**Background**

Small film and survey crews need to lift a full-frame mirrorless camera for short outdoor shots. One person flies and frames the picture. We want a hexacopter camera drone with a stabilised, remotely aimed camera mount.

**Goals**

- Carry a 0.6 kg camera with a 35 mm lens, and up to 1 kg with other lenses.
- Fly for 12 minutes on a charge. The battery is changed in the field without tools.
- Lift at least 1.8 times its own weight with the heaviest camera, as a reserve for gusts.
- Aim the camera from straight down to 25° above the horizon, and keep it level with the aircraft banked 30° either way.
- In a level hover, with the 35 mm lens looking level or down, show no part of the aircraft in the picture.
- Give the pilot a live picture, a remote shutter and a clear sign of which end is the front, out to 500 m.

**Constraints**

- At most 7.5 kg in the air with the heaviest camera.
- At most 1.6 m across the turning propellers and 450 mm high, to stand ready-built in a van.
- Withstand a level landing at three times its weight. The camera must clear flat ground at every angle that its mount can reach.
- The camera is about 130 mm wide and 95 mm high, with a 1/4-20 UNC socket.
- Used outdoors in dry weather, but it must get home through a light shower.
- 50 a year, as a middle-priced professional tool.
- The maker is a small metal and plastics workshop. It doesn't work carbon-fibre sheet, and its deburring tumbler takes parts up to about 250 mm long.

---

**What it must lift and survive**

1. **Loads.** I estimate 6.3 kg with the 0.6 kg camera, so 6.7 kg with the 1 kg one. That is 66 N, or 11 N a rotor in hover and 20 N at the 1.8 reserve. A landing at three times the weight puts 197 N on the wheels.

**Propellers against the width limit**

2. **17-inch propellers on a 1,000 mm motor circle.** They span 1,432 mm and leave 68 mm between discs. With the same gap, 20-inch propellers need a 1,152 mm circle and span 1,660 mm, which is too wide. 15-inch propellers have 22% less disc area and need about 13% more power, which leaves hardly any margin on flight time.
3. **Power.** Ideal hover power at 6.7 kg is 66^1.5 / √(2 × 1.225 × 0.88) = 365 W. At about 49% overall efficiency the draw is near 750 W. A 22.2 V, 10 Ah pack used to 80% gives 178 Wh, or 14 minutes.
4. **Direct-drive outrunners.** At 19 A each gives 0.57 N m and about 23.4 N of lift; the reserve needs 0.48 N m. Complete motors would save work. Frameless kits let me stand the base on a 2.5 mm foot, so that air enters below and rain runs out. The lift and gimbal motors also share one outside size.

**Arms that come out straight**

5. **Bought carbon tube, 25 x 23 mm.** An aluminium tube of this size weighs 85 g against 49 g, or 0.22 kg more for six. Each wheel takes 66 N of the landing, 361 mm outside the hub clamps: 24 N m on a section modulus of 435 mm³ is 55 MPa, where carbon laminate with most of its fibres lengthwise bears some 500 MPa.
6. **Two hub plates with split clamps.** The plates are 166 mm across, 2 mm thick and 30 mm apart. Clamps at radii of 42 and 74 mm carry the bending. The outer one sees 66 × (439 − 42) / 32, about 820 N.
7. **Jigged end fittings.** A clamp alone leaves length and twist to the fitter's eye. So the root fitting is screwed flat to the lower plate and the tip fitting is keyed to the motor pod by a screw. Both are bonded into the tube in a jig.
8. **Plates in 7075-T6.** With carbon sheet ruled out, it yields at about 500 MPa against 275 MPa for 6061, at nearly the same mass. In the hard landing the legs bend the hub plates with 66 × 0.381 / √3 = 14.5 N m, midway between the arms that carry them. Reckoned apart, the two plates have a section modulus of 49 mm³ left there beside windows and holes, so they see about 300 MPa.

**Standing clear of the ground**

9. **Three truss legs**, each of two 2.5 mm plates. They hold the arms 358 mm up; 40 mm lower, a lens over about 80 mm long could touch the ground when it points down and the mount rolls. All three lean outward, by 15°, which puts the front wheels 439 × cos 60° = 220 mm ahead of the hub's axis and 197 / 3 = 66 N of the hard landing on each wheel. Leaning inward, the front legs would put them only 128 mm ahead, and a landing with forward speed would tip it sooner. The wheels roll in three directions 120° apart, so a foot can give outward while the aircraft can't roll away. Clamps alone hold a leg by friction, and it could turn in a sideways landing. So a collar is bonded to the arm tube between them, and both leg plates are screwed to its flat sides.

**Battery below, compass on top**

10. **Battery under the hub.** Under the dome, the dome would have to come off for every flight. Below, the pack slides out forwards after three straps and a plug are undone.
11. **Compass on the hub's axis**, 41 mm above the distribution board. The horizontal fields of the six arms' currents largely cancel there.

**A camera mount with two axes**

12. **Roll and tilt, no pan.** One person flies and frames, so the aircraft's own yaw aims the camera. A pan motor adds 106 g in stator and magnets alone, and 29 mm of height.
13. **One-sided cradle.** The roll motor sits behind the camera and the tilt motor on its left, which leaves the right side open for its card doors. A yoke would close both sides.
14. **Torque.** A stabilised camera stays still, so the motors mainly fight imbalance and cable drag. Three mounting slots 10 mm apart leave at most 5 mm of sideways error: 1 kg × 9.81 × 0.005 = 0.05 N m, against 0.3 N m rated on each axis. Fore and aft the camera slides about 10 mm each way, which a heavy lens can use up; 15 mm of error left over would take 0.15 N m.
15. **Roll bearings.** About 1.5 kg hangs 133 mm ahead of the motor's mounting face. In the hard landing the front 6800 bearing takes 44 × 130 / 15.8 = 360 N, against a static rating of about 0.8 kN.
16. **Dampers in compression.** The gimbal plate rests on eight silicone balls. Hung from them, the camera would fall if they tore. Here the frame below catches the plate, and posts limit its sway to 5 mm.

**Power and signals**

17. The peak is 6 × 19 A plus 3.9 A for the payload, or 118 A, through a 120 A plug that is also the isolator. Each arm's supply pair and signal lead run inside its tube to a potted 30 A controller in the pod. Gimbal cables cross the joints in open loops.
18. The flight controller has two 5 V supplies, one from the distribution board and one from the payload converter. The control and telemetry aerials stand outside the metal hub. Three green lights mark the front and three red ones the rear.

**Making fifty a year**

- **Moulded:** the tube clamps. Forty halves an aircraft make 2,000 a year, enough for one small tool.
- **Laser-cut:** the flat 7075 plates, most with rounded windows. The leg plates are 356 mm long, too long for the tumbler, so the router breaks their edges.
- **Turned:** motor bases, with bearing bore and stator seat in one chucking so that they run true.
- **Milled:** pods and gimbal links in 6061; the links have inside corners of 3.2 mm or more, for a 6 mm cutter.
- **Printed in nylon powder:** fittings, leg collars, pod cups, aerial mast and small brackets, which need no tool.
- **Formed:** the polycarbonate dome, with a 14° skirt to leave its tool.
- **Bought:** tubes, wheels, motor kits, bearings, propellers, electronics, battery and dampers.

**Assembly and service**

1. Build the motors, then the arms with their leg collars and pods.
2. Lay the arms on the lower plate, screw down their roots and close the hub.
3. Set down the distribution board and plug in the arms, then add deck and compass.
4. Close the legs on the arms and screw them to their collars; hang tray, converter and gimbal.
5. Add camera, battery and dome, and the propellers last.

Three screws open a pod cup to reach its controller. Changing an arm means opening the hub.

**Check against the brief**

- **Payload, 1 kg:** lift and roll bearings are sized for it; balance with a heavy lens is to be tested.
- **Camera size and socket:** met; the model holds one 133 mm wide over its strap lugs and 92 mm high on a 1/4-20 screw, with over 40 mm free above it when level.
- **12 minutes:** about 14 by estimate; to be tested.
- **Lift, 1.8 times:** 140 / 66 = 2.1 by estimate; to be tested.
- **Battery change without tools:** met, three straps and a plug, all undone by hand.
- **Aim:** met with the nose level, 90° down, 30° up and 35° of roll each way, with stops 2° beyond. More than 5° nose-down it can't look 25° up, and nose-up it can't look straight down; if the buyer wants either, the tilt stops must move out.
- **Clear picture in hover:** met. The front propeller's far tip stands about 21° above the lens axis and the frame ends at 19°. Nose-down in forward flight, the propeller soon enters the top of the picture.
- **Live picture, shutter and lights:** met in layout; the 500 m range is to be tested.
- **7.5 kg:** 6.7 kg by estimate; to be weighed.
- **1.6 m and 450 mm:** met, 1,432 and 446 mm.
- **Ground clearance:** met with the 35 mm lens, 84 mm at any tilt with no roll and 55 mm at the roll stop. A longer lens has less, and one over about 125 mm long can touch the ground when it points down and the mount rolls; whether the crews need longer ones is a question for the buyer. They would need the mount hung higher, as the height limit leaves only 4 mm for taller legs.
- **Hard landing:** tube, hub plates and roll bearings hold on paper; legs to be drop-tested.
- **Light shower:** to be tested. The gimbal joints and converter vents are open. If the converter fails, the flight controller runs on its other supply.
- **Price:** not costed; parts and hours must be priced before release.

Weak spots, all still open:

- The main battery line has no fuse, because a blown one would drop the aircraft. But a short there could set the pack alight. Either a slow fuse well above the 118 A peak goes in, or the buyer must agree to fly without.
- The leg collars pass the twist of a sideways landing on to the arm's root: 66 N × 0.358 m = 24 N m if a wheel grips fully. I haven't shown that the root's clamps and bonded fitting hold that, and it must be worked out.
- A landing with enough forward speed can still tip it over its front wheels, and such landings must be tested.
- The camera's height can't be trimmed for balance. With 1 kg, 10 mm of error takes 0.1 N m of the 0.3 N m rated. The heaviest camera must be measured, and the cradle upright slotted if it needs it.

The model that follows has no further key at the arms' roots, and I won't release it until that twist is worked out and the fuse settled.

design.py (build123d, millimetres) builds the pieces and their assembly, and ends with product, the parts list, where each made piece names the folder of its shop programs. Its other words: bodies: what moves as one, the first standing still; joins: how the copies of a body hold; joints: a tree, each at 0 in the pose drawn; stops: copies that meet at the end of a range; cables: drawn only; order: each copy with the way it comes from, and how far; show: about six seconds of the product at work; yearly: how many are made in a year; spec: the ratings, loads, sizes and flows of such a product; drives: what moves each axis; tools: tool points with their payload; balances: it walks, flies, swims or balances; tolerances: datums, sizes and fits that matter, by piece. Part 1 of 3:

FILE: design.py
"""Hexacopter camera drone: six tube arms on a plate hub, three wheeled truss legs, and a roll and tilt gimbal."""

import math

from build123d import *


CUT = Mode.SUBTRACT

# Screw holes
M3, M3_CORE, M3_CLEAR, M3_SINK = 3, 2.5, 3.4, 6.8
M25, M25_CORE, M25_CLEAR = 2.5, 2.05, 2.9
TAP_DEPTH, CORE_DEPTH = 8, 10.5
M3_CLOSE, TAPPING_PILOT, SMALL_PILOT = 3.2, 2.3, 1.7  # pilots for 2.9 and 2.2 tapping screws
CORNER_R = 3.2  # milled inside corners

# Airframe. Heights count from the plane of the arms; the hub's +X is forward
ARM_Z, HEADING, MOTOR_R = 358, -60, 500
ARM_ANGLES = [60 * k for k in range(6)]
BLADE_ANGLES = [61, 112, -26, 2, -14, -68]  # each from its own arm
PLATE_T = 2
TUBE_D, TUBE_WALL, TUBE_START = 25, 1, 37.5  # stock carbon tube 25 x 23
SLEEVE_D, SLEEVE_WALL, SLEEVE_START, SLEEVE_L = 27, 0.9, 79, 60

# The two end fittings of an arm are bonded in a jig that holds their screw holes in one plane, which sets the motor upright
SPIGOT_D, SPIGOT_WALL, SPIGOT_L, FITTING_BORE = 22.8, 1.4, 42, 13
ROOT_HEAD_L, ROOT_HEAD_W, ROOT_SCREW_R, TIP_HEAD_L = 9.5, 26, 33, 8

# Tube clamp
CLAMP_H, CLAMP_GAP, CLAMP_PITCH, CLAMP_W = 15, 0.5, 31, 7.2
CLAMP_POST_D, CLAMP_ARCH, CLAMP_WEB, CLAMP_HOLE, DRAFT = 8, 2.2, 2.8, (3.7, 3.4), 1
PEG_D, PEG_H, PEG_HOLE, PEG_SIDES = 2, 1.6, 2.4, (-8, 8)  # set each half on its plate
CLAMP_SIDES = (-CLAMP_PITCH / 2, CLAMP_PITCH / 2)
STACK = CLAMP_H + PLATE_T  # from a tube's axis to the outer face of its plates

# Hub
HUB_R, HUB_HOLE, ROOT_CLAMPS = 83, 54, (42, 74)
DOME_R, DOME_RIM, DOME_WALL = 93, 16, 1.4
DOME_DRAFT, DOME_SKIRT, DOME_SHOULDER, DOME_TURN = 14, 22, 55, 48
DOME_ANGLES, DOME_POST_R, DOME_SCREW_Z, DOME_HOLE = (30, 150, 210, 330), 77, 13, 4
WHIP_AT, WHIP_LEAN, WHIP_D, WHIP_GRIP = (89, 9, -7), 45, 3, 8  # radio aerials under the dome posts, from the rim

# Distribution board and deck
BOARD_SPACER_L = 12  # below and above the board alike; the board clears the tips of the clamp screws by 6
BOARD_R, BOARD_HOLE, BOARD_T, BOARD_Z = 68, 66, 2, STACK + BOARD_SPACER_L
BOARD_TOP = BOARD_Z + BOARD_T
SOCKET_R, SOCKET_L, SOCKET_W, SOCKET_H, PLUG_L, POLE_PITCH = 45, 16, 15.6, 8.2, 8, 7.2
SOCKET_PIN_R = SOCKET_R + SOCKET_L - 1
INLET, INLET_HOLE, MAIN_LEAD_D = (6, -57), 8, 5.5  # the battery leads' pads, to each side of the centre line
INLETS = [(side * INLET[0], INLET[1]) for side in (-1, 1)]
DECK_R, DECK_Z, DECK_POST_R, DECK_ANGLES = 66, BOARD_TOP + BOARD_SPACER_L, 59, DOME_ANGLES
DECK_T, DECK_SPOKE, RADIO, RADIO_Y = 3, 10, (36, 18, 9), 57
DECK_TOP, DECK_SLOT_X = DECK_Z + DECK_T, -40
AUTOPILOT_W, AUTOPILOT_H, FOAM_T = 44, 16, 3
BRIDGE_H, BRIDGE_R, BRIDGE_LEG, BRIDGE_FOOT, GNSS = 26, 24, 7, 2.5, (28, 36, 11)  # the compass stands on the hub's axis, where the six arms' horizontal fields cancel

# Pod. Its origin is where the motor's axis crosses the arm's
POD_R, POD_WALL, POD_RIM, POD_STEP, POD_SHOULDER, POD_DECK, POD_DECK_R, MOUNT_T = 31.5, 2, -6, 6, 11, 18, 25.5, 3
POD_NECK = [(-43, 13.6, 13.4), (-36, 14.6, 13.4), (-29, 17.5, 13.4), (-20, 23, 13.4)]  # place, half width, half height
POD_ROOM = [(POD_R - POD_WALL, 10), (26.5, 13), (23.2, POD_DECK - MOUNT_T)]  # radius and roof of each step
POD_SLEEVE_D, POD_BORE, POD_MOUTH, POD_SEAT = 28, 25.1, -84, -36
PINCH_X, PINCH_Z, PINCH_W, LUG_D, SLIT, POD_SLIT_L = (-47, -65), -17.5, 11, 7, 2.5, 45  # plain nuts with thread lock: 0.3 N m gives 500 N a screw
KEY_X, KEY_Z, KEY_HOLE, KEY_SEAT_D = POD_SEAT - TIP_HEAD_L / 2, 13.5, 3, 6  # a screw keys the pod to the arm's tip fitting
PASSAGE_D, PASSAGE_Z, PASSAGE_END = 12, 1, -27  # passes the XT30 plug of the arm's leads
VENT_X, VENT_Z, VENT_L, VENT_W, VENT_ANGLE, VENT_FLOOR = (-9, 0, 9), 0.5, 9, 2.5, 125, 25
CUP_H, CUP_WALL, CUP_ROOM_D, CUP_SCREW_R, CUP_BOSS_D, CUP_ANGLES = 5, 1.6, 2 * POD_R + 0.8, 26.5, 8, (0, 130, 230)
LIGHT_X, LENS_D, LIGHT_Z, SMALL_BOARD_T = 18, 6.5, -3, 1
LIGHT_HOLES = [(-5, -9.5), (-5, 9.5)]  # from the LED
LIGHT_BOARD = (-13, 3.5, -13.5, 13.5)
LIGHT_POSTS = [(LIGHT_X + x, y) for x, y in LIGHT_HOLES]
ESC, ESC_HOLES = (-20, -2, -16, 16, -9, -1.5), [(-6, -20), (-6, 20)]  # the speed controller is screwed into the cup, between the vents
XT30_W, MR30_W, POD_PLUG_H, POD_PLUG_L = 10.2, 13.6, 5.2, 7
FEED_AT, PHASE_AT = (-11, -4), (-3, 8.5)  # the mouths of its two sockets
TUBE_L = MOTOR_R + POD_SEAT - TIP_HEAD_L - TUBE_START

# Lift motor. Heights count from its mounting face
MOTOR_D, FLANGE_T, BELL_TOP, SEAT_Z, SEAT_D = 50, 5, 26, 29, 22
FOOT_D, AIR_INLET = 30.4, 2.5  # the base stands on a foot: air enters its vents from below, and rain runs out
STATOR_D, STATOR_BORE, STATOR_Z, STATOR_H, END_TURN, SLOTS = 42, 16, 8, 12, 1.5, 18  # the coils clear the tips of the base screws by 1.5
RING_BORE, RING_Z, RING_TOP, AIR_GAP, POLES = 47.4, 6, 24.5, 0.3, 24
BEARING_D, BEARING_W, BEARING_Z = 13, 5, (0.2, 16)  # 686 bearings with C3 clearance
SHAFT_D, JOURNAL_D, BEARING_PRESS = 6, 5.98, 0.01  # outer rings are pressed into M7 seats, wet with retaining compound; inner rings slide on and are bonded under a preload of 20 N
TOWER_H, TOWER_LIP, TOWER_STEP, WEB_Z, NOSE_D = 22, 1, 1.2, 22.5, 8
NOSE_Z = BEARING_Z[1] + BEARING_W
BELL_BORE, BOND_GAP = SHAFT_D - 0.02, 0.05
BELL_PRESS, PRESS_LEAD = 0.03, 0.5  # an H7/u6 fit behind a ground taper carries the propeller's tilting moment
PRESS_SEAT_D, PRESS_SEAT_Z = BELL_BORE + BELL_PRESS, NOSE_Z + PRESS_LEAD
COLLAR_D, COLLAR_SEAT_D, COLLAR_Z, RELIEF_D, RELIEF_W = 7, 7.4, 27.6, 5.6, 0.5  # the bell pulls against the shaft's collar
SHIM_T = 0.5  # a solid shim, picked in steps of 0.05 to fill the gap, passes the thrust from clip to bearing
SHIM_Z = BEARING_Z[0] - SHIM_T
CLIP_D, CLIP_T, GROOVE_W, SHAFT_END = 5, 0.7, 0.8, -2.5  # DIN 6799 groove
CLIP_Z = SHIM_Z - CLIP_T
PILOT_D, PILOT_H, PILOT_PLAY, SEAT_PITCH = 4, 4, 0.03, 12  # propeller seat: 4 mm pilot, M3 at 12
MOTOR_PCD, LEAD_R, LEAD_HOLE, MOUNT_HOLE, PHASE_LEAD_D = 25, 19.5, 7, 12, 2.3
BELL_VENT_R, BELL_VENT_D = 17, 9

# Gimbal motor: the same outside, with 6800 bearings of C3 clearance on a spindle that is one piece with the bell
FIN_GROOVE = (2, 3.1, 0.8)  # from, to, depth
GIMBAL_STATOR_BORE, GIMBAL_STATOR_Z, GIMBAL_STATOR_H = 22, 9, 10
GIMBAL_BEARING_D, SPINDLE_D, SPINDLE_NOSE_D, SPINDLE_END = 19, 9.98, 12.4, -3.3
SPINDLE_CLIP_D, SPINDLE_CLIP_T, SPINDLE_GROOVE_W, MAGNET_SEAT_D = 7, 0.9, 1.1, 6.1  # DIN 6799 groove
SPINDLE_CLIP_Z = SHIM_Z - SPINDLE_CLIP_T
GIMBAL_PCD, GIMBAL_MOUNT_HOLE, LINK_SEAT_D, LINK_PCD = 30, 16, 24, 17

# Propeller 17 x 5.8: radius, chord, thickness, blade angle
PROP_HUB_D, PROP_HUB_H = 22, 8
BLADE = [(9.5, 10, 6, 0), (20, 12, 5.5, 10), (32, 18, 4.5, 20), (45, 31, 3.8, 23), (60, 40, 3.4, 21), (85, 36, 3, 15),
         (115, 31, 2.6, 12), (145, 27, 2.2, 9), (175, 22, 1.8, 8), (200, 17, 1.4, 7), (216, 12, 1, 6)]

# Leg. Its plate is drawn from the middle of its head
LEG_R, LEG_CLAMP, LEG_HEAD, LEG_RAIL, AXLE = 348, 20.5, (49, 39), 5.5, (-91, -330)
LEG_SPACER, LEG_SPARE_HOLES = (-49.7, -159), [(-10.5, -93.5), (-15.5, -105), (-54.3, -171.5)]
LEG_T, LEG_COLLAR_L = 2.5, 14
LEG_STACK = CLAMP_H + LEG_T
SPACER_D, SPACER_L = 6, 2 * CLAMP_H
WHEEL_R, TYRE_W, RIM_R, RIM_W, RIM_LIP = 28, 24, 13, 18, 15.5

# Aerial mast
MAST_ARM, MAST_R, AERIAL_X, AERIAL_Z = 4, 172, 10, -70
MAST_CLIP, MAST_CLIP_Z = (-3, -7), (-128, -50)  # hold the camera's shutter lead

# Battery bay
TRAY_TOP, TRAY_R, TRAY_FRONT = -74, 80, 79
TRAY_Z, POST_L = TRAY_TOP - PLATE_T, -TRAY_TOP - STACK
EC5_AT, EC5_SIZE, EC5_RISE, EC5_FLANGE_T, EC5_HOLES = (-48, -110), (20.5, 10), 8, 2.5, [(0, -15), (0, 15)]  # EC5 connector
BATTERY, STRAP_X, STRAP_W, STRAP_T = (165, 76, 48), 63, 20, 1.2  # the cross straps close on the pack's side, clear of the posts
FRONT_STRAP_Z, ALARM_AT = -61, (22, -36)
BATTERY_PAD = (142, 70, 1.5)
BATTERY_STOP, STOP_HOLES = (12, 48, 22), [(-BATTERY[0] / 2 - 6, y) for y in (-18, 18)]

# Converter box: length, height, depth from its bracket
BOX, BOX_AT, BOX_T, BRACKET_T = (40, 60, 40), (40, 82, -71), 1, 1.5
BOX_SCREWS, LID_SCREWS, GROMMET_D = [(-8, -10), (8, -10)], [(0, -14), (0, 14)], 11
CASE_L, CASE_H = BOX[0] - 2 * BOX_T - 0.6, BOX[2] - 2 * BOX_T - 0.2
BRACKET_X, BRACKET_TOE, BRACKET_TOP = (17, 57), 50, -54

# Gimbal suspension. The gimbal plate rests on eight dampers, set round the hung mass's centre on a frame that hangs from the tray
GIMBAL_AT, DAMPER_X = (20, 14, -207), -10
DAMPER_PLACES, DAMPER_ROW, DAMPER_H, DAMPER_HOLE = (-52, -32, 32, 52), 42, 14, 8
DAMPERS = [(DAMPER_X + x, GIMBAL_AT[1] + y) for x in DAMPER_PLACES for y in (-DAMPER_ROW, DAMPER_ROW)]
FRAME_POST_L, FRAME_POST_X, FRAME_POST_ROW = 24, (-40, 10), 58
FRAME_POSTS = [(x, GIMBAL_AT[1] + y) for x in FRAME_POST_X for y in (-FRAME_POST_ROW, FRAME_POST_ROW)]
EAR_REACH, EAR_SWAY = FRAME_POST_ROW + SPACER_D, 5  # the gimbal plate's ears reach between the posts, which stop them fore and aft
FRAME_TOP = TRAY_Z - FRAME_POST_L
FRAME_Z, GIMBAL_PLATE_Z = FRAME_TOP - PLATE_T, FRAME_TOP + DAMPER_H
BOOM_Z, BOOM_CLAMPS, BOOM_L, BOOM_OVER = GIMBAL_PLATE_Z - CLAMP_H, (-98, -46), 90, 2
BOOM_PIN, BOOM_PIN_L = (sum(BOOM_CLAMPS) / 2, GIMBAL_AT[1]), 36
CONTROLLER_AT, VIDEO_AT = (-15, 83), (-86, -58)

# Gimbal. Sizes count from the point where roll and tilt cross, which the moving masses balance about
TILT_NOW = 20
ROLL_STOP, TILT_STOPS = 37, (-32, 92)  # 2 degrees past the controller's range
STOP_POST_R, STOP_POST_L, STOP_PIN_R, STOP_PIN_D, STOP_PIN_L = 30, 34, 15.5, 4, 16
STOP_PIN_HOLE = STOP_PIN_D - 0.02
ROLL_BASE, TILT_BASE, CAGE_R, CAGE_ANGLES = -133, 94, 29.5, (60, 180, 300)
HANGER_L, HANGER_T, HANGER_W, HANGER_EYE = BOOM_Z - GIMBAL_AT[2], 12, 26, 35
HANGER_RECESS, HANGER_CHANNEL, HANGER_SLIT, HANGER_PINCH = 44, 19, 3.4, 24
BOOM_START = GIMBAL_AT[0] + ROLL_BASE - HANGER_T - BOOM_OVER
BOOM_BOLT_Z, BOOM_PIN_Z = BOOM_OVER + HANGER_T / 2, BOOM_PIN[0] - BOOM_START  # cross holes, from the boom's tail
BAR_T, BAR_H, BAR_TAIL, LINK_T, REBATE, REBATE_PLAY = 10, 20, 26, 8, 1.5, 0.1
ARM_REACH, ARM_FACE = -ROLL_BASE - SEAT_Z - BAR_T / 2, TILT_BASE - SPACER_L
BAR_L, BAR_SCREWS = ARM_FACE - LINK_T + REBATE, (-5.5, 5.5)
UPRIGHT_H, UPRIGHT_W, UPRIGHT_TOP = 19, 26, 40
UPRIGHT_FACE = TILT_BASE - SEAT_Z - UPRIGHT_H
CAMERA_BASE, CAMERA_TRAY_T, CAMERA_TRAY_SCREWS, LENS_Y, LENS_Z = -39, 6, (-7, 7), -4, -3
CAMERA_X, CAMERA_Y, CAMERA_Z, BALANCE_STEP, SENSOR_Y = -5, -21.5, 4, 10, 8  # the camera balances in the middle of the tray's middle slot
ENCODER_Z, ENCODER_R, ENCODER_FLAT, CAP_D, CAP_TOP = 7, 18, 14, 40, 10.5
ENCODER_HOLES, ENCODER_PLUG_Y = [(0, -13.5), (0, 13.5)], -4


def polar(r, angle):
    return r * math.cos(math.radians(angle)), r * math.sin(math.radians(angle))


def turn(point, angle):
    return polar(math.hypot(*point), angle + math.degrees(math.atan2(point[1], point[0])))


ROOT_HOLES = [turn((r, y), a) for a in ARM_ANGLES for r in ROOT_CLAMPS for y in CLAMP_SIDES]
ROOT_PEGS = [turn((r, y), a) for a in ARM_ANGLES for r in ROOT_CLAMPS for y in PEG_SIDES]
ROOT_SCREWS = [polar(ROOT_SCREW_R, a) for a in ARM_ANGLES]
POST_HOLES = [turn((ROOT_CLAMPS[1], y), a) for a in ARM_ANGLES if a % 180 for y in CLAMP_SIDES]
DECK_HOLES = [polar(DECK_POST_R, a) for a in DECK_ANGLES]
MOTOR_HOLES = [polar(MOTOR_PCD / 2, 45 + 90 * k) for k in range(4)]
GIMBAL_HOLES = [polar(GIMBAL_PCD / 2, 45 + 90 * k) for k in range(4)]
BASE_VENTS = [polar(LEAD_R, 30 * k) for k in range(12)]
PHASE_LEADS = [polar(1.7, 120 * k) for k in range(3)]
LINK_HOLES = [polar(LINK_PCD / 2, 45 + 90 * k) for k in range(4)]
PROP_HOLES = [(0, -SEAT_PITCH / 2), (0, SEAT_PITCH / 2)]
BELL_VENTS = [polar(BELL_VENT_R, 45 * k) for k in range(8)]
CUP_HOLES = [polar(CUP_SCREW_R, a) for a in CUP_ANGLES]
LEG_HOLES = [(x, y) for x in (-LEG_CLAMP, LEG_CLAMP) for y in CLAMP_SIDES]
BOOM_HOLES = [(x, GIMBAL_AT[1] + y) for x in BOOM_CLAMPS for y in CLAMP_SIDES]
BOOM_PEGS = [(x, GIMBAL_AT[1] + y) for x in BOOM_CLAMPS for y in PEG_SIDES]
CAGE_HOLES = [polar(CAGE_R, a) for a in CAGE_ANGLES]
BRACKET_HOLES = POST_HOLES[:2]


# ---------------------------------------------------------------- features that many pieces share

def outline(points, radius=0, plane=Plane.XY):
    """A sketch through the points, its corners rounded."""
    with BuildSketch(plane) as sketch:
        Polygon(*points, align=None)
        if radius:
            fillet(sketch.vertices(), radius)
    return sketch.sketch


def turned(profile, mode=Mode.ADD):
    """Revolves a half section of (radius, z) points about Z."""
    revolve(outline(profile, plane=Plane.XZ), Axis.Z, mode=mode)


def prism(points, z0, z1, radius=0, plane=Plane.XY, mode=Mode.ADD):
    extrude(outline(points, radius, plane.offset(z0)), z1 - z0, dir=plane.z_dir, mode=mode)


def block(x0, x1, y0, y1, z0, z1, radius=0, plane=Plane.XY, mode=Mode.ADD):
    prism([(x0, y0), (x1, y0), (x1, y1), (x0, y1)], z0, z1, radius, plane, mode)


def boss(d, z0, z1, at=((0, 0),), plane=Plane.XY, mode=Mode.ADD):
    with BuildSketch(plane.offset(z0)) as sketch:
        with Locations(*at):
            Circle(d / 2)
    extrude(sketch.sketch, z1 - z0, dir=plane.z_dir, mode=mode)


def holes(d, z0, z1, at=((0, 0),), plane=Plane.XY):
    boss(d, z0, z1, at, plane, CUT)


def slots(length, width, z0, z1, at=((0, 0),), angle=0, plane=Plane.XY, mode=CUT):
    with BuildSketch(plane.offset(z0)) as sketch:
        with Locations(*at):
            SlotOverall(length, width, rotation=angle)
    extrude(sketch.sketch, z1 - z0, dir=plane.z_dir, mode=mode)


def tapped(z, way, at=((0, 0),), plane=Plane.XY, d=M3, core=M3_CORE, more=0):
    """Blind tapped holes from the face at z."""
    holes(d, z, z + way * (TAP_DEPTH + more), at, plane)
    holes(core, z, z + way * (CORE_DEPTH + more), at, plane)


def countersinks(z, way, at):
    """Seats for ISO 10642 M3 heads in the face at z."""
    depth = (M3_SINK - M3_CLEAR) / 2
    with Locations(*[Pos(x, y, z + way * depth / 2) * Rot(90 - 90 * way, 0, 0) for x, y in at]):
        Cone(M3_SINK / 2, M3_CLEAR / 2, depth, mode=CUT)


def inside_corners(sketch):
    """The vertices at which a sketch's outline turns inward."""
    face = sketch.face()
    filled = lambda v: sum(face.is_inside(Vector(v) + Vector(polar(0.2, 5 + 10 * k))) for k in range(36))
    return [v for v in face.outer_wire().vertices() if filled(v) > 19]


def make_tube(d, wall, length):
    with BuildPart() as part:
        boss(d, 0, length)
        holes(d - 2 * wall, 0, length)
    return part.part


# ---------------------------------------------------------------- hub

def make_tube_clamp():
    """Half of a split clamp for a 25 mm tube: a saddle, two screw posts and a web with two pegs."""
    height = CLAMP_H - CLAMP_GAP
    lean = height * math.tan(math.radians(DRAFT))
    wedge = lambda w: [(-w / 2, CLAMP_GAP), (w / 2, CLAMP_GAP), (w / 2 - lean, CLAMP_H), (lean - w / 2, CLAMP_H)]
    with BuildPart() as part:
        boss(TUBE_D + 2 * CLAMP_ARCH, -CLAMP_W, CLAMP_W, plane=Plane.YZ)
        prism(wedge(CLAMP_W), *CLAMP_SIDES, plane=Plane.XZ, mode=Mode.INTERSECT)
        prism(wedge(CLAMP_WEB), *CLAMP_SIDES, plane=Plane.XZ)
        with Locations(*[(0, y, CLAMP_GAP + height / 2) for y in CLAMP_SIDES]):
            Cone(CLAMP_POST_D / 2, CLAMP_POST_D / 2 - lean, height)
            Cone(CLAMP_HOLE[0] / 2, CLAMP_HOLE[1] / 2, height, mode=CUT)
        holes(TUBE_D, -CLAMP_W, CLAMP_W, plane=Plane.YZ)
        with Locations(*[(0, y, CLAMP_H + PEG_H / 2) for y in PEG_SIDES]):
            Cone(PEG_D / 2, PEG_D / 2 - 0.3, PEG_H)
    return part.part


def hub_disc():
    boss(2 * HUB_R, 0, PLATE_T)
    holes(HUB_HOLE, 0, PLATE_T)
    holes(M3_CLEAR, 0, PLATE_T, ROOT_HOLES)
    holes(PEG_HOLE, 0, PLATE_T, ROOT_PEGS)
    for a in ARM_ANGLES:  # windows over the tubes
        prism([turn(p, a) for p in [(49, -10), (67, -10), (67, 10), (49, 10)]], 0, PLATE_T, 4, mode=CUT)


def hub_window(angle):
    """A window between two arms"""
    prism([turn(p, angle) for p in [(49, -7), (68, -14), (68, 14), (49, 7)]], 0, PLATE_T, 3, mode=CUT)


def make_lower_hub_plate():
    with BuildPart() as part:
        hub_disc()
        for a in ARM_ANGLES:
            hub_window(a + 30)
        holes(M3_CLOSE, 0, PLATE_T, ROOT_SCREWS)
    return part.part


def make_upper_hub_plate():
    with BuildPart() as part:
        hub_disc()
        hub_window(90)
        holes(INLET_HOLE, 0, PLATE_T, INLETS)
        holes(M3_CLEAR, 0, PLATE_T, DECK_HOLES + [polar(DOME_POST_R, a) for a in DOME_ANGLES])
    return part.part


def dome_radius(z):
    """The skirt's outer radius, z above the rim."""
    return DOME_R - z * math.tan(math.radians(DOME_DRAFT))


def dome_section(inset=0, below=0):
    """Half of the dome's section: a drafted skirt, a shoulder and a crown."""
    knee = Vector(dome_radius(DOME_SKIRT), DOME_SKIRT)
    centre = knee - Vector(polar(DOME_SHOULDER, DOME_DRAFT))
    on_shoulder = lambda angle, r=DOME_SHOULDER - inset: centre + Vector(polar(r, angle))
    end = DOME_DRAFT + DOME_TURN
    crown = on_shoulder(end).X / math.cos(math.radians(end))
    on_crown = lambda angle: on_shoulder(end) - Vector(polar(crown, end)) + Vector(polar(crown, angle))
    rim = (dome_radius(-below) - inset / math.cos(math.radians(DOME_DRAFT)), -below)
    top = (0, on_crown(90).Y)
    with BuildSketch(Plane.XZ) as sketch:
        with BuildLine():
            Polyline(top, (0, -below), rim, on_shoulder(DOME_DRAFT))
            ThreePointArc(on_shoulder(DOME_DRAFT), on_shoulder((DOME_DRAFT + end) / 2), on_shoulder(end))
            ThreePointArc(on_shoulder(end), on_crown((end + 90) / 2), top)
        make_face()
    return sketch.sketch


DOME_SCREW = Pos(dome_radius(DOME_SCREW_Z), 0, DOME_SCREW_Z) * Rot(0, 90 - DOME_DRAFT, 0)
WHIP = Pos(WHIP_AT) * Rot(0, 180 - WHIP_LEAN, 0)


def make_dome():
    with BuildPart() as part:
        revolve(dome_section(), Axis.Z)
        revolve(dome_section(DOME_WALL, 1), Axis.Z, mode=CUT)
        for a in DOME_ANGLES:
            holes(DOME_HOLE, -4, 1, plane=Plane(Rot(0, 0, a) * DOME_SCREW))
    return part.part


def make_dome_post():
    """Stands on the upper plate, takes a dome screw in a brass insert, and holds an aerial under the rim"""
    foot, (x, y, z) = STACK - DOME_RIM, WHIP_AT
    with BuildPart() as part:
        block(DOME_POST_R - 4.5, DOME_R, -5, 5, foot, DOME_SCREW_Z + 5, 2)
        revolve(dome_section(DOME_WALL, 1), Axis.Z, mode=Mode.INTERSECT)
        block(HUB_R + 2, x + 1, -1, 4.5, z - 3, foot)
        block(-3, 3, -y, 3, 0, WHIP_GRIP, 2, Plane(WHIP))
        holes(WHIP_D + 0.2, 0, WHIP_GRIP, plane=Plane(WHIP))
        holes(TAPPING_PILOT, foot, foot + 9, [(DOME_POST_R, 0)])
        holes(4, -DOME_WALL - 7.5, 0, plane=Plane(DOME_SCREW))
    return part.part


def make_distribution_board():
    with BuildPart() as part:
        boss(2 * BOARD_R, 0, BOARD_T)
        holes(BOARD_HOLE, 0, BOARD_T)
        holes(3.2, 0, BOARD_T, DECK_HOLES)
        holes(4.4, 0, BOARD_T, INLETS)
        holes(2.7, 0, BOARD_T, [turn((SOCKET_PIN_R, side * POLE_PITCH / 2), a) for a in ARM_ANGLES for side in (-1, 1)])
    return part.part


def make_electronics_deck():
    """Six spokes, between which fingers reach the arm plugs."""
    with BuildPart() as part:
        with BuildSketch() as plan:
            Circle(29)
            for a in DECK_ANGLES:
                with Locations(polar(DECK_POST_R / 2, a)):
                    SlotCenterToCenter(DECK_POST_R, DECK_SPOKE, rotation=a)
            Rectangle(DECK_SPOKE, 2 * RADIO_Y)
            with Locations((0, -RADIO_Y), (0, RADIO_Y)):
                RectangleRounded(*RADIO[:2], 3)
            fillet(inside_corners(plan), 5)
        extrude(amount=DECK_T)
        holes(M3_CLEAR, 0, DECK_T, DECK_HOLES)
    return part.part


def make_compass_bridge():
    """Lifts the satellite receiver and its compass to the dome's crown; the deck's screws hold its feet"""
    toe, heel, knee, under = DECK_POST_R + 4.5, DECK_POST_R - 4.5, 36, BRIDGE_H - PLATE_T
    leg = [(20, BRIDGE_H), (knee, BRIDGE_H), (heel, BRIDGE_FOOT), (toe, BRIDGE_FOOT), (toe, 0), (heel - 2.5, 0), (knee - 2, under - 1), (20, under - 1)]
    with BuildPart() as part:
        boss(2 * BRIDGE_R, under, BRIDGE_H)
        for a in DECK_ANGLES:
            prism(leg, -BRIDGE_LEG / 2, BRIDGE_LEG / 2, plane=Plane.XZ.rotated((0, 0, a)))
        holes(M3_CLEAR, 0, BRIDGE_FOOT, DECK_HOLES)
    return part.part


def make_spacer(length=SPACER_L):
    with BuildPart() as part:
        boss(SPACER_D, 0, length)
        chamfer(part.edges().filter_by(GeomType.CIRCLE), 0.3)
        tapped(0, 1)
        tapped(length, -1)
    return part.part


def make_battery_post():
    return make_spacer(POST_L)


def make_frame_post():
    return make_spacer(FRAME_POST_L)


def make_stop_post():
    return make_spacer(STOP_POST_L)


def make_battery_tray():
    """Carries the battery above and the damper frame below."""
    with BuildPart() as part:
        boss(2 * TRAY_R, 0, PLATE_T)
        block(-TRAY_FRONT, TRAY_FRONT, -HUB_R, HUB_R, 0, PLATE_T, mode=Mode.INTERSECT)
        block(-TRAY_FRONT, TRAY_FRONT, -45, 45, 0, PLATE_T, 5)
        block(-BATTERY[0] / 2 - BATTERY_STOP[0], 0, -BATTERY_STOP[1] / 2, BATTERY_STOP[1] / 2, 0, PLATE_T, 3)
        boss(14, 0, PLATE_T, FRAME_POSTS)
        x, y = EC5_AT  # an ear holds the battery socket
        prism([(x - 8, y - 19.5), (x + 8, y - 19.5), (x + 8, y + 8), (x + 40, y + 40), (x + 6, y + 52), (x - 8, y + 18)], 0, PLATE_T, 6)
        slots(EC5_SIZE[0] + 0.2, EC5_SIZE[1] + 0.2, 0, PLATE_T, [EC5_AT], 90)
        holes(M3_CLEAR, 0, PLATE_T, POST_HOLES + FRAME_POSTS + STOP_HOLES + [(x + u, y + v) for u, v in EC5_HOLES])
        strap_y = (BATTERY[1] + STRAP_T) / 2
        slots(STRAP_W + 4, 3, 0, PLATE_T, [(x, y) for x in (-STRAP_X, STRAP_X) for y in (-strap_y, strap_y)])
        for x in (-48, 4):  # windows
            block(x, x + 44, -30, 30, 0, PLATE_T, 6, mode=CUT)
    return part.part


def make_battery_stop():
    """The wall that the front strap draws the pack against"""
    (depth, width, height), face = BATTERY_STOP, -BATTERY[0] / 2
    with BuildPart() as part:
        block(face - 3, face, -width / 2, width / 2, 0, height, 1)
        for _, y in STOP_HOLES:
            prism([(face - 1, 0), (face - 1, height), (face - 3, height), (face - depth, 9), (face - depth, 0)], y - 4, y + 4, plane=Plane.XZ)
        holes(TAPPING_PILOT, 0, 9, STOP_HOLES)
    return part.part


# ---------------------------------------------------------------- arm and pod

def fitting_spigot():
    """Lines the tube's end from z = 0 up, where clamps grip it, and leaves a way for the leads."""
    r = SPIGOT_D / 2
    turned([(0, 0), (r, 0), (r, SPIGOT_L - 1), (r - 0.5, SPIGOT_L), (0, SPIGOT_L)])
    turned([(0, -ROOT_HEAD_L), (FITTING_BORE / 2, -ROOT_HEAD_L), (FITTING_BORE / 2, 1), (r - SPIGOT_WALL, 5), (r - SPIGOT_WALL, SPIGOT_L), (0, SPIGOT_L)], CUT)


def make_root_fitting():
    """Its flat side, toward +X, is screwed down on the lower hub plate, which sets the arm's length and twist"""
    with BuildPart() as part:
        block(0.4 - CLAMP_H, CLAMP_H, -ROOT_HEAD_W / 2, ROOT_HEAD_W / 2, -ROOT_HEAD_L, 0, 1)
        fitting_spigot()
        holes(TAPPING_PILOT, 0, CLAMP_H, [(0, ROOT_SCREW_R - TUBE_START)], Plane.YZ)
    return part.part


def make_tip_fitting():
    """Seats in the pod and takes its key screw"""
    with BuildPart() as part:
        boss(TUBE_D - 0.2, -TIP_HEAD_L, 0)
        chamfer(part.edges().sort_by(Axis.Z)[0], 0.8)
        fitting_spigot()
        holes(TAPPING_PILOT, 0, TUBE_D, [(0, -TIP_HEAD_L / 2)], Plane.YZ)
    return part.part


def pod_skin():
    """The pod's outside: drum, neck, sleeve and two pinch lugs."""
    with BuildPart() as part:
        sections = []
        for x, half_w, half_h in POD_NECK:
            with BuildSketch(Plane.YZ.offset(x), mode=Mode.PRIVATE) as section:
                Ellipse(half_w, half_h)
            sections.append(section.sketch)
        loft(sections)
        boss(POD_SLEEVE_D, POD_MOUTH, -22, plane=Plane.YZ)
        holes(CUP_ROOM_D, POD_RIM - 10, POD_RIM)
        turned([(0, POD_RIM), (POD_R, POD_RIM), (POD_R, POD_STEP), (POD_R - 0.5, POD_STEP), (POD_R - 0.5, POD_SHOULDER),
                (POD_DECK_R, POD_DECK - 1), (POD_DECK_R, POD_DECK), (0, POD_DECK)])
        slots(2 * LUG_D, LUG_D, -PINCH_W / 2, PINCH_W / 2, [(x, PINCH_Z + LUG_D / 2) for x in PINCH_X], 90, Plane.XZ, Mode.ADD)
        fillet(part.edges().filter_by_position(Axis.Z, -POD_SLEEVE_D / 2 - 0.1, -12).filter_by_position(Axis.X, PINCH_X[1] - 4, PINCH_X[0] + 4), 2)
    return part.part


def pod_room(r):
    """One step of the speed controller's hollow, round the bosses of the cup's screws"""
    with BuildSketch(mode=Mode.PRIVATE) as plan:
        Circle(r)
        if r >= CUP_SCREW_R:
            with Locations(*[Rot(0, 0, a) * Pos(CUP_SCREW_R + 1, 0) for a in CUP_ANGLES]):
                Circle(CUP_BOSS_D / 2, mode=CUT)
            fillet(plan.vertices(), 5.2)
    return plan.sketch


def make_pod_body():
    with BuildPart() as part:
        add(pod_skin())
        for r, z in POD_ROOM:
            extrude(Pos(0, 0, POD_RIM) * pod_room(r), z - POD_RIM, dir=(0, 0, 1), mode=CUT)
        holes(POD_BORE, POD_MOUTH, POD_SEAT, plane=Plane.YZ)
        holes(PASSAGE_D, POD_SEAT, PASSAGE_END, [(0, PASSAGE_Z)], Plane.YZ)
        holes(KEY_SEAT_D, KEY_Z, POD_DECK, [(KEY_X, 0)])
        holes(KEY_HOLE, 0, KEY_Z, [(KEY_X, 0)])
        slots(2 * POD_SLIT_L, SLIT, PINCH_Z - LUG_D, -10, [(POD_MOUTH, 0)])
        for side in (1, -1):
            slots(VENT_L, VENT_W, side * VENT_FLOOR, side * (POD_R + 1), [(x, VENT_Z) for x in VENT_X], VENT_ANGLE, Plane.XZ)
        under = POD_DECK - MOUNT_T
        holes(MOUNT_HOLE, under, POD_DECK)
        holes(LEAD_HOLE, under, POD_DECK, [(LEAD_R, 0)])
        holes(M3_CLEAR, under, POD_DECK, MOTOR_HOLES)
        countersinks(under, 1, MOTOR_HOLES)
        tapped(POD_RIM, 1, CUP_HOLES, d=M25, core=M25_CORE)
        holes(M3_CLEAR, -PINCH_W / 2, PINCH_W / 2, [(x, PINCH_Z) for x in PINCH_X], Plane.XZ)
        with Locations(Plane.YZ.offset(POD_MOUTH + 0.2)):
            Cone(POD_BORE / 2 + 0.4, POD_BORE / 2, 0.4, mode=CUT)
    return part.part


def make_pod_cup():
    bottom = POD_RIM - CUP_H
    floor, lip_r = bottom + CUP_WALL, POD_R - POD_WALL - 0.4
    with BuildPart() as part:
        boss(2 * POD_R, bottom, POD_RIM)
        fillet(part.edges().sort_by(Axis.Z)[0], 2.5)
        boss(2 * lip_r, POD_RIM, POD_RIM + 2)
        holes(2 * lip_r - 2.4, floor, POD_RIM + 2)
        holes(CUP_BOSS_D + 10, POD_RIM, POD_RIM + 2, CUP_HOLES)
        boss(7.6, floor, POD_RIM, CUP_HOLES)
        holes(M25_CLEAR, bottom, POD_RIM, CUP_HOLES)
        holes(5.2, bottom, bottom + 2, CUP_HOLES)
        boss(5, floor, LIGHT_Z - SMALL_BOARD_T, LIGHT_POSTS + ESC_HOLES)
        holes(SMALL_PILOT, floor - 0.7, LIGHT_Z, LIGHT_POSTS + ESC_HOLES)
        holes(LENS_D + 0.2, bottom, floor, [(LIGHT_X, 0)])
        holes(2, bottom, floor, [(-22, 0)])  # drain
    return part.part


LENS = [(0, -0.6), (LENS_D / 2 - 0.6, -0.6), (LENS_D / 2, 0), (LENS_D / 2, CUP_WALL), (4, CUP_WALL), (4, 5), (0, 5)]


def make_lens():
    with BuildPart() as part:
        turned(LENS)
    return part.part


def make_light_board():
    with BuildPart() as part:
        block(*LIGHT_BOARD, 0, SMALL_BOARD_T, 2)
        holes(2.7, 0, SMALL_BOARD_T, LIGHT_HOLES)
    return part.part


# ---------------------------------------------------------------- motor

def base_body(underside, bearing_d, stator_bore, stator_z, screws):
    """A vented flange, and a tower with the bearings inside and the stator outside."""
    bore, seat = (bearing_d - BEARING_PRESS) / 2, (stator_bore - BOND_GAP) / 2
    lip, step = bearing_d / 2 - TOWER_LIP, stator_bore / 2 + TOWER_STEP
    turned([(bore + 0.3, 0), *underside, (MOTOR_D / 2, FLANGE_T), (step, FLANGE_T), (step, stator_z), (seat, stator_z), (seat, TOWER_H - 0.4), (seat - 0.4, TOWER_H),
            (lip, TOWER_H), (lip, NOSE_Z), (bore, NOSE_Z), (bore, 0.3)])
    holes(LEAD_HOLE, 0, FLANGE_T, BASE_VENTS)
    holes(M3, 0, FLANGE_T, screws)


def make_motor_base():
    with BuildPart() as part:
        base_body([(FOOT_D / 2, 0), (FOOT_D / 2, AIR_INLET), (MOTOR_D / 2, AIR_INLET)], BEARING_D, STATOR_BORE, STATOR_Z, MOTOR_HOLES)
    return part.part


def make_gimbal_base():
    r, (low, high, depth) = MOTOR_D / 2, FIN_GROOVE
    with BuildPart() as part:
        base_body([(r, 0), (r, low), (r - depth, low), (r - depth, high), (r, high)], GIMBAL_BEARING_D, GIMBAL_STATOR_BORE, GIMBAL_STATOR_Z, GIMBAL_HOLES)
    return part.part


SPACER_RING_PLAY, SPACER_RING_L = 0.1, BEARING_Z[1] - BEARING_Z[0] - BEARING_W


def make_bearing_spacer(bearing_d=BEARING_D):
    return make_tube(bearing_d - SPACER_RING_PLAY, TOWER_LIP - SPACER_RING_PLAY / 2, SPACER_RING_L)


def make_gimbal_bearing_spacer():
    return make_bearing_spacer(GIMBAL_BEARING_D)


def bell_section(nose_d, seat_d):
    """From the nose that bears on the upper bearing, round the magnet ring's spigot, to the seat."""
    r, spigot = MOTOR_D / 2, (RING_BORE - BOND_GAP) / 2
    return [(nose_d / 2, NOSE_Z), (nose_d / 2, WEB_Z), (spigot - 0.3, WEB_Z), (spigot, WEB_Z + 0.3), (spigot, RING_TOP),
            (r, RING_TOP), (r, BELL_TOP - 0.7), (r - 2, BELL_TOP), (seat_d / 2, BELL_TOP), (seat_d / 2, SEAT_Z)]


def make_bell_cap():
    with BuildPart() as part:
        turned([(BELL_BORE / 2, NOSE_Z), *bell_section(NOSE_D, SEAT_D), (BELL_BORE / 2, SEAT_Z)])
        holes(COLLAR_SEAT_D, COLLAR_Z, SEAT_Z)
        holes(BELL_VENT_D, WEB_Z, BELL_TOP, BELL_VENTS)
        holes(M3, WEB_Z, SEAT_Z, PROP_HOLES)
    return part.part


SHOULDER_Z, SHAFT_TOP, GROOVE_TOP = SEAT_Z - 0.3, SEAT_Z + PILOT_H, CLIP_Z + GROOVE_W
SPINDLE_GROOVE_TOP = SPINDLE_CLIP_Z + SPINDLE_GROOVE_W


def make_gimbal_bell():
    r, groove, pilot = SPINDLE_D / 2, SPINDLE_CLIP_D / 2, (PILOT_D - PILOT_PLAY) / 2
    with BuildPart() as part:
        turned([(0, SPINDLE_END), (r - 0.3, SPINDLE_END), (r, SPINDLE_END + 0.3), (r, SPINDLE_CLIP_Z), (groove, SPINDLE_CLIP_Z), (groove, SPINDLE_GROOVE_TOP),
                (r, SPINDLE_GROOVE_TOP), (r, NOSE_Z), *bell_section(SPINDLE_NOSE_D, LINK_SEAT_D),
                (pilot, SEAT_Z), (pilot, SHAFT_TOP - 0.4), (pilot - 0.4, SHAFT_TOP), (0, SHAFT_TOP)])
        holes(MAGNET_SEAT_D, SPINDLE_END, SHAFT_END)
        holes(BELL_VENT_D, WEB_Z, BELL_TOP, BELL_VENTS)
        holes(M3, WEB_Z, SEAT_Z, LINK_HOLES)
    return part.part


def make_motor_shaft():
    """The journal passes freely through the bell, which is pressed on the seat under the collar."""
    r, seat, pilot, relief = JOURNAL_D / 2, PRESS_SEAT_D / 2, (PILOT_D - PILOT_PLAY) / 2, COLLAR_Z - RELIEF_W
    with BuildPart() as part:
        turned([(0, SHAFT_END), (r - 0.3, SHAFT_END), (r, SHAFT_END + 0.3), (r, CLIP_Z), (CLIP_D / 2, CLIP_Z), (CLIP_D / 2, GROOVE_TOP), (r, GROOVE_TOP),
                (r, NOSE_Z), (seat, PRESS_SEAT_Z), (seat, relief), (RELIEF_D / 2, relief), (RELIEF_D / 2, COLLAR_Z), (COLLAR_D / 2, COLLAR_Z),
                (COLLAR_D / 2, SHOULDER_Z), (pilot, SHOULDER_Z), (pilot, SHAFT_TOP - 0.4), (pilot - 0.4, SHAFT_TOP), (0, SHAFT_TOP)])
    return part.part


def make_propeller_plate():
    with BuildPart() as part:
        boss(PROP_HUB_D, 0, PLATE_T)
        holes(M3_CLEAR, 0, PLATE_T, PROP_HOLES)
    return part.part


# ---------------------------------------------------------------- legs and mast

def make_leg_plate():
    w, h = LEG_HEAD[0] / 2, LEG_HEAD[1] / 2
    top, foot = (-23, 21), (AXLE[0] - 5.5, AXLE[0] + 5.5)
    edge = lambda k, y: top[k] + (foot[k] - top[k]) * (y + h) / (AXLE[1] + h)
    left = lambda y, more=0: (edge(0, y) + LEG_RAIL + more, y)
    right = lambda y, more=0: (edge(1, y) - LEG_RAIL - more, y)
    with BuildPart() as part:
        block(-w, w, -h, h, 0, LEG_T, 4)
        prism([(edge(0, 4 - h), 4 - h), (foot[0], AXLE[1]), (foot[1], AXLE[1]), (edge(1, 4 - h), 4 - h)], 0, LEG_T)
        boss(12, 0, LEG_T, [AXLE])
        block(-16, 16, -11, 12, 0, LEG_T, 3, mode=CUT)
        prism([left(-21), left(-150), left(-150, 3), right(-88, 7), right(-88), right(-21)], 0, LEG_T, 1.4, mode=CUT)
        prism([right(-113), right(-113, 4.5), left(-186), left(-200), right(-200)], 0, LEG_T, 1.9, mode=CUT)
        prism([left(-209), left(-299), right(-299), right(-209)], 0, LEG_T, 1.5, mode=CUT)
        holes(M3_CLEAR, 0, LEG_T, LEG_HOLES + [AXLE, LEG_SPACER])
        holes(3, 0, LEG_T, LEG_SPARE_HOLES)
        holes(M3_CLOSE, 0, LEG_T, [(0, y) for y in CLAMP_SIDES])
        holes(PEG_HOLE, 0, LEG_T, [(x, y) for x in (-LEG_CLAMP, LEG_CLAMP) for y in PEG_SIDES])
    return part.part


def make_leg_collar():
    """Bonded to the arm's tube between the leg's clamps; both leg plates are screwed to its flat sides, so that the leg can't turn"""
    half, h = LEG_COLLAR_L / 2, LEG_HEAD[1] / 2
    with BuildPart() as part:
        block(-half, half, -h, h, -CLAMP_H, CLAMP_H, 1)
        holes(TUBE_D + 0.2, -half, half, plane=Plane.YZ)
        holes(TAPPING_PILOT, -CLAMP_H, CLAMP_H, [(0, y) for y in CLAMP_SIDES])
    return part.part


def make_aerial_mast():
    """A slit collar on the arm, with a blade that carries the video transmitter and an eye for its aerial."""
    with BuildPart() as part:
        boss(TUBE_D + 5, -10, 10, plane=Plane.YZ)
        block(-10, 10, -PINCH_W / 2, PINCH_W / 2, -38, -10)
        prism([(-7, -36), (-7, -84), (-16, -90), (-16, -130), (7, -130), (7, -36)], 1, PINCH_W / 2, 1.5, Plane.XZ)
        boss(11, AERIAL_Z - 28, AERIAL_Z - 12, [(AERIAL_X + 1, -3)])
        holes(7.2, AERIAL_Z - 40, AERIAL_Z, [(AERIAL_X + 1, -3)])
        x, y = MAST_CLIP
        for z in MAST_CLIP_Z:
            boss(5, z, z + 6, [MAST_CLIP])
            holes(2, z, z + 6, [MAST_CLIP])
            block(x - 0.7, x + 0.7, y - 3, y, z, z + 6, mode=CUT)
        holes(TUBE_D + 0.1, -10, 10, plane=Plane.YZ)
        block(-10, 10, -SLIT / 2, SLIT / 2, -38, -10, mode=CUT)
        holes(M3_CLEAR, -PINCH_W, PINCH_W, [(0, PINCH_Z - 3)], Plane.XZ)
    return part.part


# ---------------------------------------------------------------- converter box

def channel(width, height, length, plane):
    """A U of sheet that stands on z = 0."""
    with BuildSketch(plane) as section:
        for inset, mode in ((0, Mode.ADD), (BOX_T, CUT)):
            with Locations((0, height)):
                RectangleRounded(width - 2 * inset, 2 * (height - inset), 2 * BOX_T - inset, mode=mode)
        with Locations((0, 2 * height)):
            Rectangle(2 * width, 2 * height, mode=CUT)
    extrude(section.sketch, length / 2, both=True)


def make_converter_case():
    with BuildPart() as part:
        channel(BOX[1], CASE_H, CASE_L, Plane.YZ)
        holes(M3_CLEAR, 0, BOX_T, BOX_SCREWS)
        holes(GROMMET_D, -BOX[1], 0, [(0, BOX[2] / 2)], Plane.XZ)
    return part.part


LOUVRES, LOUVRE = [(4.5 * k, 11) for k in range(-5, 6)], (7, 1.6, 60)
PERFORATIONS = [(5 * k, 23) for k in range(-1, 5)] + [(5 * k, 36) for k in range(-4, 5)] + [(y, z) for y in (-26, 26) for z in (18, 24, 30, 36)]
PERFORATION_D, TRIMMER_D, TRIMMERS = 1.6, 4, [(12, 29), (21, 31)]


def make_converter_cover():
    with BuildPart() as part:
        channel(BOX[0], BOX[2], BOX[1], Plane.XZ)
        holes(M3_CLEAR, 0, BOX_T, LID_SCREWS)
        slots(*LOUVRE[:2], -BOX[0], BOX[0], LOUVRES, LOUVRE[2], Plane.YZ)
        holes(PERFORATION_D, -BOX[0], BOX[0], PERFORATIONS, Plane.YZ)
        holes(TRIMMER_D, -BOX[0], BOX[0], TRIMMERS, Plane.YZ)
    return part.part


BRACKET_CORNER = [(BRACKET_X[0], 68), (47, BRACKET_TOE)]


def make_converter_bracket():
    y, z = BOX_AT[1], TRAY_Z - BRACKET_T
    with BuildPart() as part:
        with BuildSketch(Plane.YZ.offset(BRACKET_X[0])) as section:
            Polygon((BRACKET_TOE, z), (y, z), (y, BRACKET_TOP), (y - BRACKET_T, BRACKET_TOP), (y - BRACKET_T, TRAY_Z), (BRACKET_TOE, TRAY_Z), align=None)
            fillet(section.vertices().sort_by_distance((y, z))[0], 2 * BRACKET_T)
            fillet(section.vertices().sort_by_distance((y - BRACKET_T, TRAY_Z))[0], BRACKET_T)
        extrude(amount=BRACKET_X[1] - BRACKET_X[0])
        prism([(BRACKET_X[0], BRACKET_TOE), *BRACKET_CORNER], z, TRAY_Z, mode=CUT)
        holes(M3_CLEAR, z, TRAY_Z, BRACKET_HOLES)
        holes(M3_CLEAR, -y, BRACKET_T - y, [(BOX_AT[0] + u, BOX_AT[2] - v) for u, v in BOX_SCREWS], Plane.XZ)
    return part.part


# ---------------------------------------------------------------- gimbal

DAMPER_EDGE = 8  # from a damper's axis to the edge of its plates
SUSPENSION = (DAMPER_X + DAMPER_PLACES[0] - DAMPER_EDGE, DAMPER_X + DAMPER_PLACES[-1] + DAMPER_EDGE, GIMBAL_AT[1] - DAMPER_ROW, GIMBAL_AT[1] + DAMPER_ROW)

def make_damper_frame():
    """A U that is open to the boom, with a wing for the video converter and one for the gimbal controller."""
    back, front, right, left = SUSPENSION
    (vx, vy), (cx, cy), edge = VIDEO_AT, CONTROLLER_AT, DAMPER_EDGE
    with BuildPart() as part:
        prism([(front, right - edge), (front, left + edge), (cx + 31, cy - 4), (cx + 22, cy + 22), (cx - 22, cy + 22), (cx - 31, cy - 4), (back, left + edge),
               (back, left - edge), (front - 10, left - edge), (front - 10, right + edge), (back, right + edge), (vx - 31, vy + 22), (vx - 31, vy - 23),
               (vx + 31, vy - 23), (vx + 46, vy + 7), (cx + 31, vy + 7)], 0, PLATE_T, 6)
        holes(DAMPER_HOLE, 0, PLATE_T, DAMPERS)
        holes(M3_CLEAR, 0, PLATE_T, FRAME_POSTS)
        for window in [(vx - 20, vx + 20, vy - 13, vy + 13), (cx - 13, cx + 13, cy - 22, cy + 12), (-30, 0, right - 14, right)]:
            block(*window, 0, PLATE_T, 6, mode=CUT)
    return part.part


def boom_holes():
    holes(M3_CLEAR, 0, PLATE_T, BOOM_HOLES + [BOOM_PIN])
    holes(PEG_HOLE, 0, PLATE_T, BOOM_PEGS)


def make_gimbal_plate():
    """Floats on the dampers, shut in between tray, frame and posts, so that the gimbal can't fall"""
    back, front, _, _ = SUSPENSION
    y, half = GIMBAL_AT[1], DAMPER_ROW + DAMPER_EDGE
    ear_back, ear_front = FRAME_POST_X[0] + SPACER_D / 2 + EAR_SWAY, FRAME_POST_X[1] - SPACER_D / 2 - EAR_SWAY
    ear = [(ear_front, half), (ear_front, EAR_REACH), (ear_back, EAR_REACH), (ear_back, half)]
    side = [(front, half), *ear, (back, half), (back - 10, 22), (BOOM_CLAMPS[0] - 6, 22)]
    with BuildPart() as part:
        prism([(x, y + w) for x, w in side] + [(x, y - w) for x, w in reversed(side)], 0, PLATE_T, 6)
        holes(DAMPER_HOLE, 0, PLATE_T, DAMPERS)
        boom_holes()
        block(-22, front - 10, y - 28, y + 28, 0, PLATE_T, 10, mode=CUT)
    return part.part


def make_boom_plate():
    (x0, x1), (middle, y) = BOOM_CLAMPS, BOOM_PIN
    with BuildPart() as part:
        block(x0 - 5, x1 + 5, y - 20.5, y + 20.5, 0, PLATE_T, 5)
        for window in ((x0 + 6, middle - 5), (middle + 5, x1 - 6)):
            block(*window, y - 12, y + 12, 0, PLATE_T, 4, mode=CUT)
        boom_holes()
    return part.part


def make_gimbal_boom():
    """A bolt locks the hanger on it, and a spring pin locks it to its two plates."""
    with BuildPart() as part:
        boss(TUBE_D, 0, BOOM_L)
        holes(TUBE_D - 2 * TUBE_WALL, 0, BOOM_L)
        holes(M3_CLOSE, -TUBE_D, TUBE_D, [(0, BOOM_BOLT_Z)], Plane.XZ)
        holes(M3, -TUBE_D, TUBE_D, [(0, BOOM_PIN_Z)], Plane.YZ)
    return part.part


def motor_mount():
    """The holes for a gimbal motor under z = 0 and its encoder above"""
    holes(GIMBAL_MOUNT_HOLE, 0, MOUNT_T)
    holes(LEAD_HOLE, 0, MOUNT_T, [(LEAD_R, 0)])
    holes(M3_CLEAR, 0, MOUNT_T, GIMBAL_HOLES)
    countersinks(MOUNT_T, -1, GIMBAL_HOLES)
    holes(M25, 0, MOUNT_T, ENCODER_HOLES)


def hanger_plan():
    """The motor's disc, the stem, and the boom's eye with its lug."""
    with BuildSketch() as plan:
        with Locations((HANGER_L, 0)):
            Circle(HANGER_EYE / 2)
            Rectangle(2 * HANGER_EYE, 2 * STACK, mode=Mode.INTERSECT)  # flats for the cross bolt
            RectangleRounded(2 * HANGER_PINCH + 9, PINCH_W, 1)
        Rectangle(HANGER_L, HANGER_W, align=(Align.MIN, Align.CENTER))
        Circle(MOTOR_D / 2)
        fillet([v for v in inside_corners(plan) if v.X < HANGER_L], 8)
        fillet(inside_corners(plan), CORNER_R)
    return plan.sketch


def make_roll_hanger():
    with BuildPart() as part:
        extrude(hanger_plan(), HANGER_T)
        holes(HANGER_RECESS, MOUNT_T, HANGER_T)
        slots(HANGER_L - 18, HANGER_CHANNEL, MOUNT_T, HANGER_T, [(HANGER_L / 2 - 9, 0)])
        motor_mount()
        holes(M3_CLEAR, 0, MOUNT_T, [(STOP_POST_R, 0)])
        holes(POD_BORE, 0, HANGER_T, [(HANGER_L, 0)])
        block(HANGER_L, HANGER_L + 30, -HANGER_SLIT / 2, HANGER_SLIT / 2, 0, HANGER_T, mode=CUT)
        holes(M3_CLEAR, -PINCH_W, PINCH_W, [(HANGER_L + HANGER_PINCH, HANGER_T / 2)], Plane.XZ)
        holes(M3_CLEAR, -STACK, STACK, [(HANGER_L, HANGER_T / 2)], Plane.XZ)
    return part.part


def make_roll_bar():
    """Its two horns meet the stop post"""
    flank, h = 90 - ROLL_STOP - math.degrees(math.asin(SPACER_D / 2 / STOP_POST_R)), BAR_H / 2
    tip = polar(STOP_POST_R + 3, flank)
    horn = [(BAR_TAIL, tip[1]), tip, (h / math.tan(math.radians(flank)), h)]
    with BuildPart() as part:
        with BuildSketch() as plan:
            Polygon((-BAR_TAIL, -h), (BAR_L, -h), (BAR_L, h), (BAR_TAIL, h), *horn, *[(-x, y) for x, y in reversed(horn)], align=None)
            fillet([*inside_corners(plan), plan.vertices().sort_by_distance((-BAR_TAIL, -h))[0]], CORNER_R)
        extrude(amount=BAR_T)
        slots(BAR_L - 26, BAR_H - 6, MOUNT_T, BAR_T, [(BAR_L / 2 - 1, 0)])
        holes(PILOT_D, 0, BAR_T)
        holes(M3_CLEAR, 0, BAR_T, LINK_HOLES)
        tapped(BAR_L, -1, [(y, BAR_T / 2) for y in BAR_SCREWS], Plane.YZ)
    return part.part


def cage_plan(d, tail=0):
    """A disc with an ear for each post of the tilt motor's cage."""
    with BuildSketch() as plan:
        Circle(d / 2)
        for a in CAGE_ANGLES:
            with Locations(polar(CAGE_R / 2, a)):
                SlotCenterToCenter(CAGE_R, 10, rotation=a)
        if tail:
            RectangleRounded(tail, BAR_H, 1, align=(Align.MIN, Align.CENTER))
        fillet(inside_corners(plan), CORNER_R)
    return plan.sketch


def make_tilt_arm():
    half, short = (BAR_T + REBATE_PLAY) / 2, math.degrees((CORNER_R - STOP_PIN_D / 2) / STOP_PIN_R)
    with BuildPart() as part:
        extrude(cage_plan(44, ARM_REACH + 8), LINK_T)
        with BuildSketch():  # the eye, with a track for the stop pin
            Circle(LINK_SEAT_D / 2 + 1.5)
            SlotArc(Edge.make_circle(STOP_PIN_R, start_angle=90 - TILT_STOPS[1] + short, end_angle=90 - TILT_STOPS[0] - short), 2 * CORNER_R)
        extrude(amount=LINK_T, mode=CUT)
        slots(60, BAR_H - 6, MOUNT_T, LINK_T, [(53, 0)])
        block(ARM_REACH - half, ARM_REACH + half, -BAR_H, BAR_H, LINK_T - REBATE, LINK_T, mode=CUT)
        holes(M3_CLEAR, 0, LINK_T, CAGE_HOLES + [(ARM_REACH, y) for y in BAR_SCREWS])
        countersinks(LINK_T, -1, CAGE_HOLES)
    return part.part


def make_tilt_motor_plate():
    with BuildPart() as part:
        extrude(cage_plan(MOTOR_D + 1), MOUNT_T)
        holes(M3_CLEAR, 0, MOUNT_T, CAGE_HOLES)
        motor_mount()
    return part.part


def make_encoder_board():
    with BuildPart() as part:
        boss(2 * ENCODER_R, 0, SMALL_BOARD_T)
        block(ENCODER_FLAT, CAP_D, -CAP_D, CAP_D, 0, SMALL_BOARD_T, mode=CUT)
        holes(2.7, 0, SMALL_BOARD_T, ENCODER_HOLES)
    return part.part


def make_encoder_cap():
    rim, roof = MOUNT_T + 0.5, CAP_TOP - 1.4
    with BuildPart() as part:
        boss(CAP_D, rim, CAP_TOP)
        fillet(part.edges().sort_by(Axis.Z)[-1], 2)
        holes(CAP_D - 2.8, rim, roof)
        boss(6, ENCODER_Z + SMALL_BOARD_T, roof, ENCODER_HOLES)
        holes(M25_CLEAR, rim, CAP_TOP, ENCODER_HOLES)
        block(ENCODER_FLAT + 1.5, CAP_D, -6, 6, rim, CAP_TOP, 2, mode=CUT)  # way out for the leads
    return part.part


TRAY_DROP = CAMERA_TRAY_T / 2 - CAMERA_BASE - CAMERA_Z
UPRIGHT_HOLES = [(TRAY_DROP, y) for y in CAMERA_TRAY_SCREWS]


def make_cradle_upright():
    half = (CAMERA_TRAY_T + REBATE_PLAY) / 2
    with BuildPart() as part:
        block(-UPRIGHT_TOP, TRAY_DROP + 7, -UPRIGHT_W / 2, UPRIGHT_W / 2, 0, LINK_T, 2)
        boss(LINK_SEAT_D, LINK_T, UPRIGHT_H)
        block(TRAY_DROP - half, TRAY_DROP + half, -UPRIGHT_W, UPRIGHT_W, 0, REBATE, mode=CUT)
        holes(STOP_PIN_HOLE, 0, LINK_T, [(STOP_PIN_R, 0)])
        holes(PILOT_D, 0, UPRIGHT_H)
        holes(M3_CLEAR, 0, UPRIGHT_H, LINK_HOLES + UPRIGHT_HOLES)
        countersinks(LINK_T, -1, UPRIGHT_HOLES)
    return part.part


CAMERA_TRAY_END = UPRIGHT_FACE + REBATE
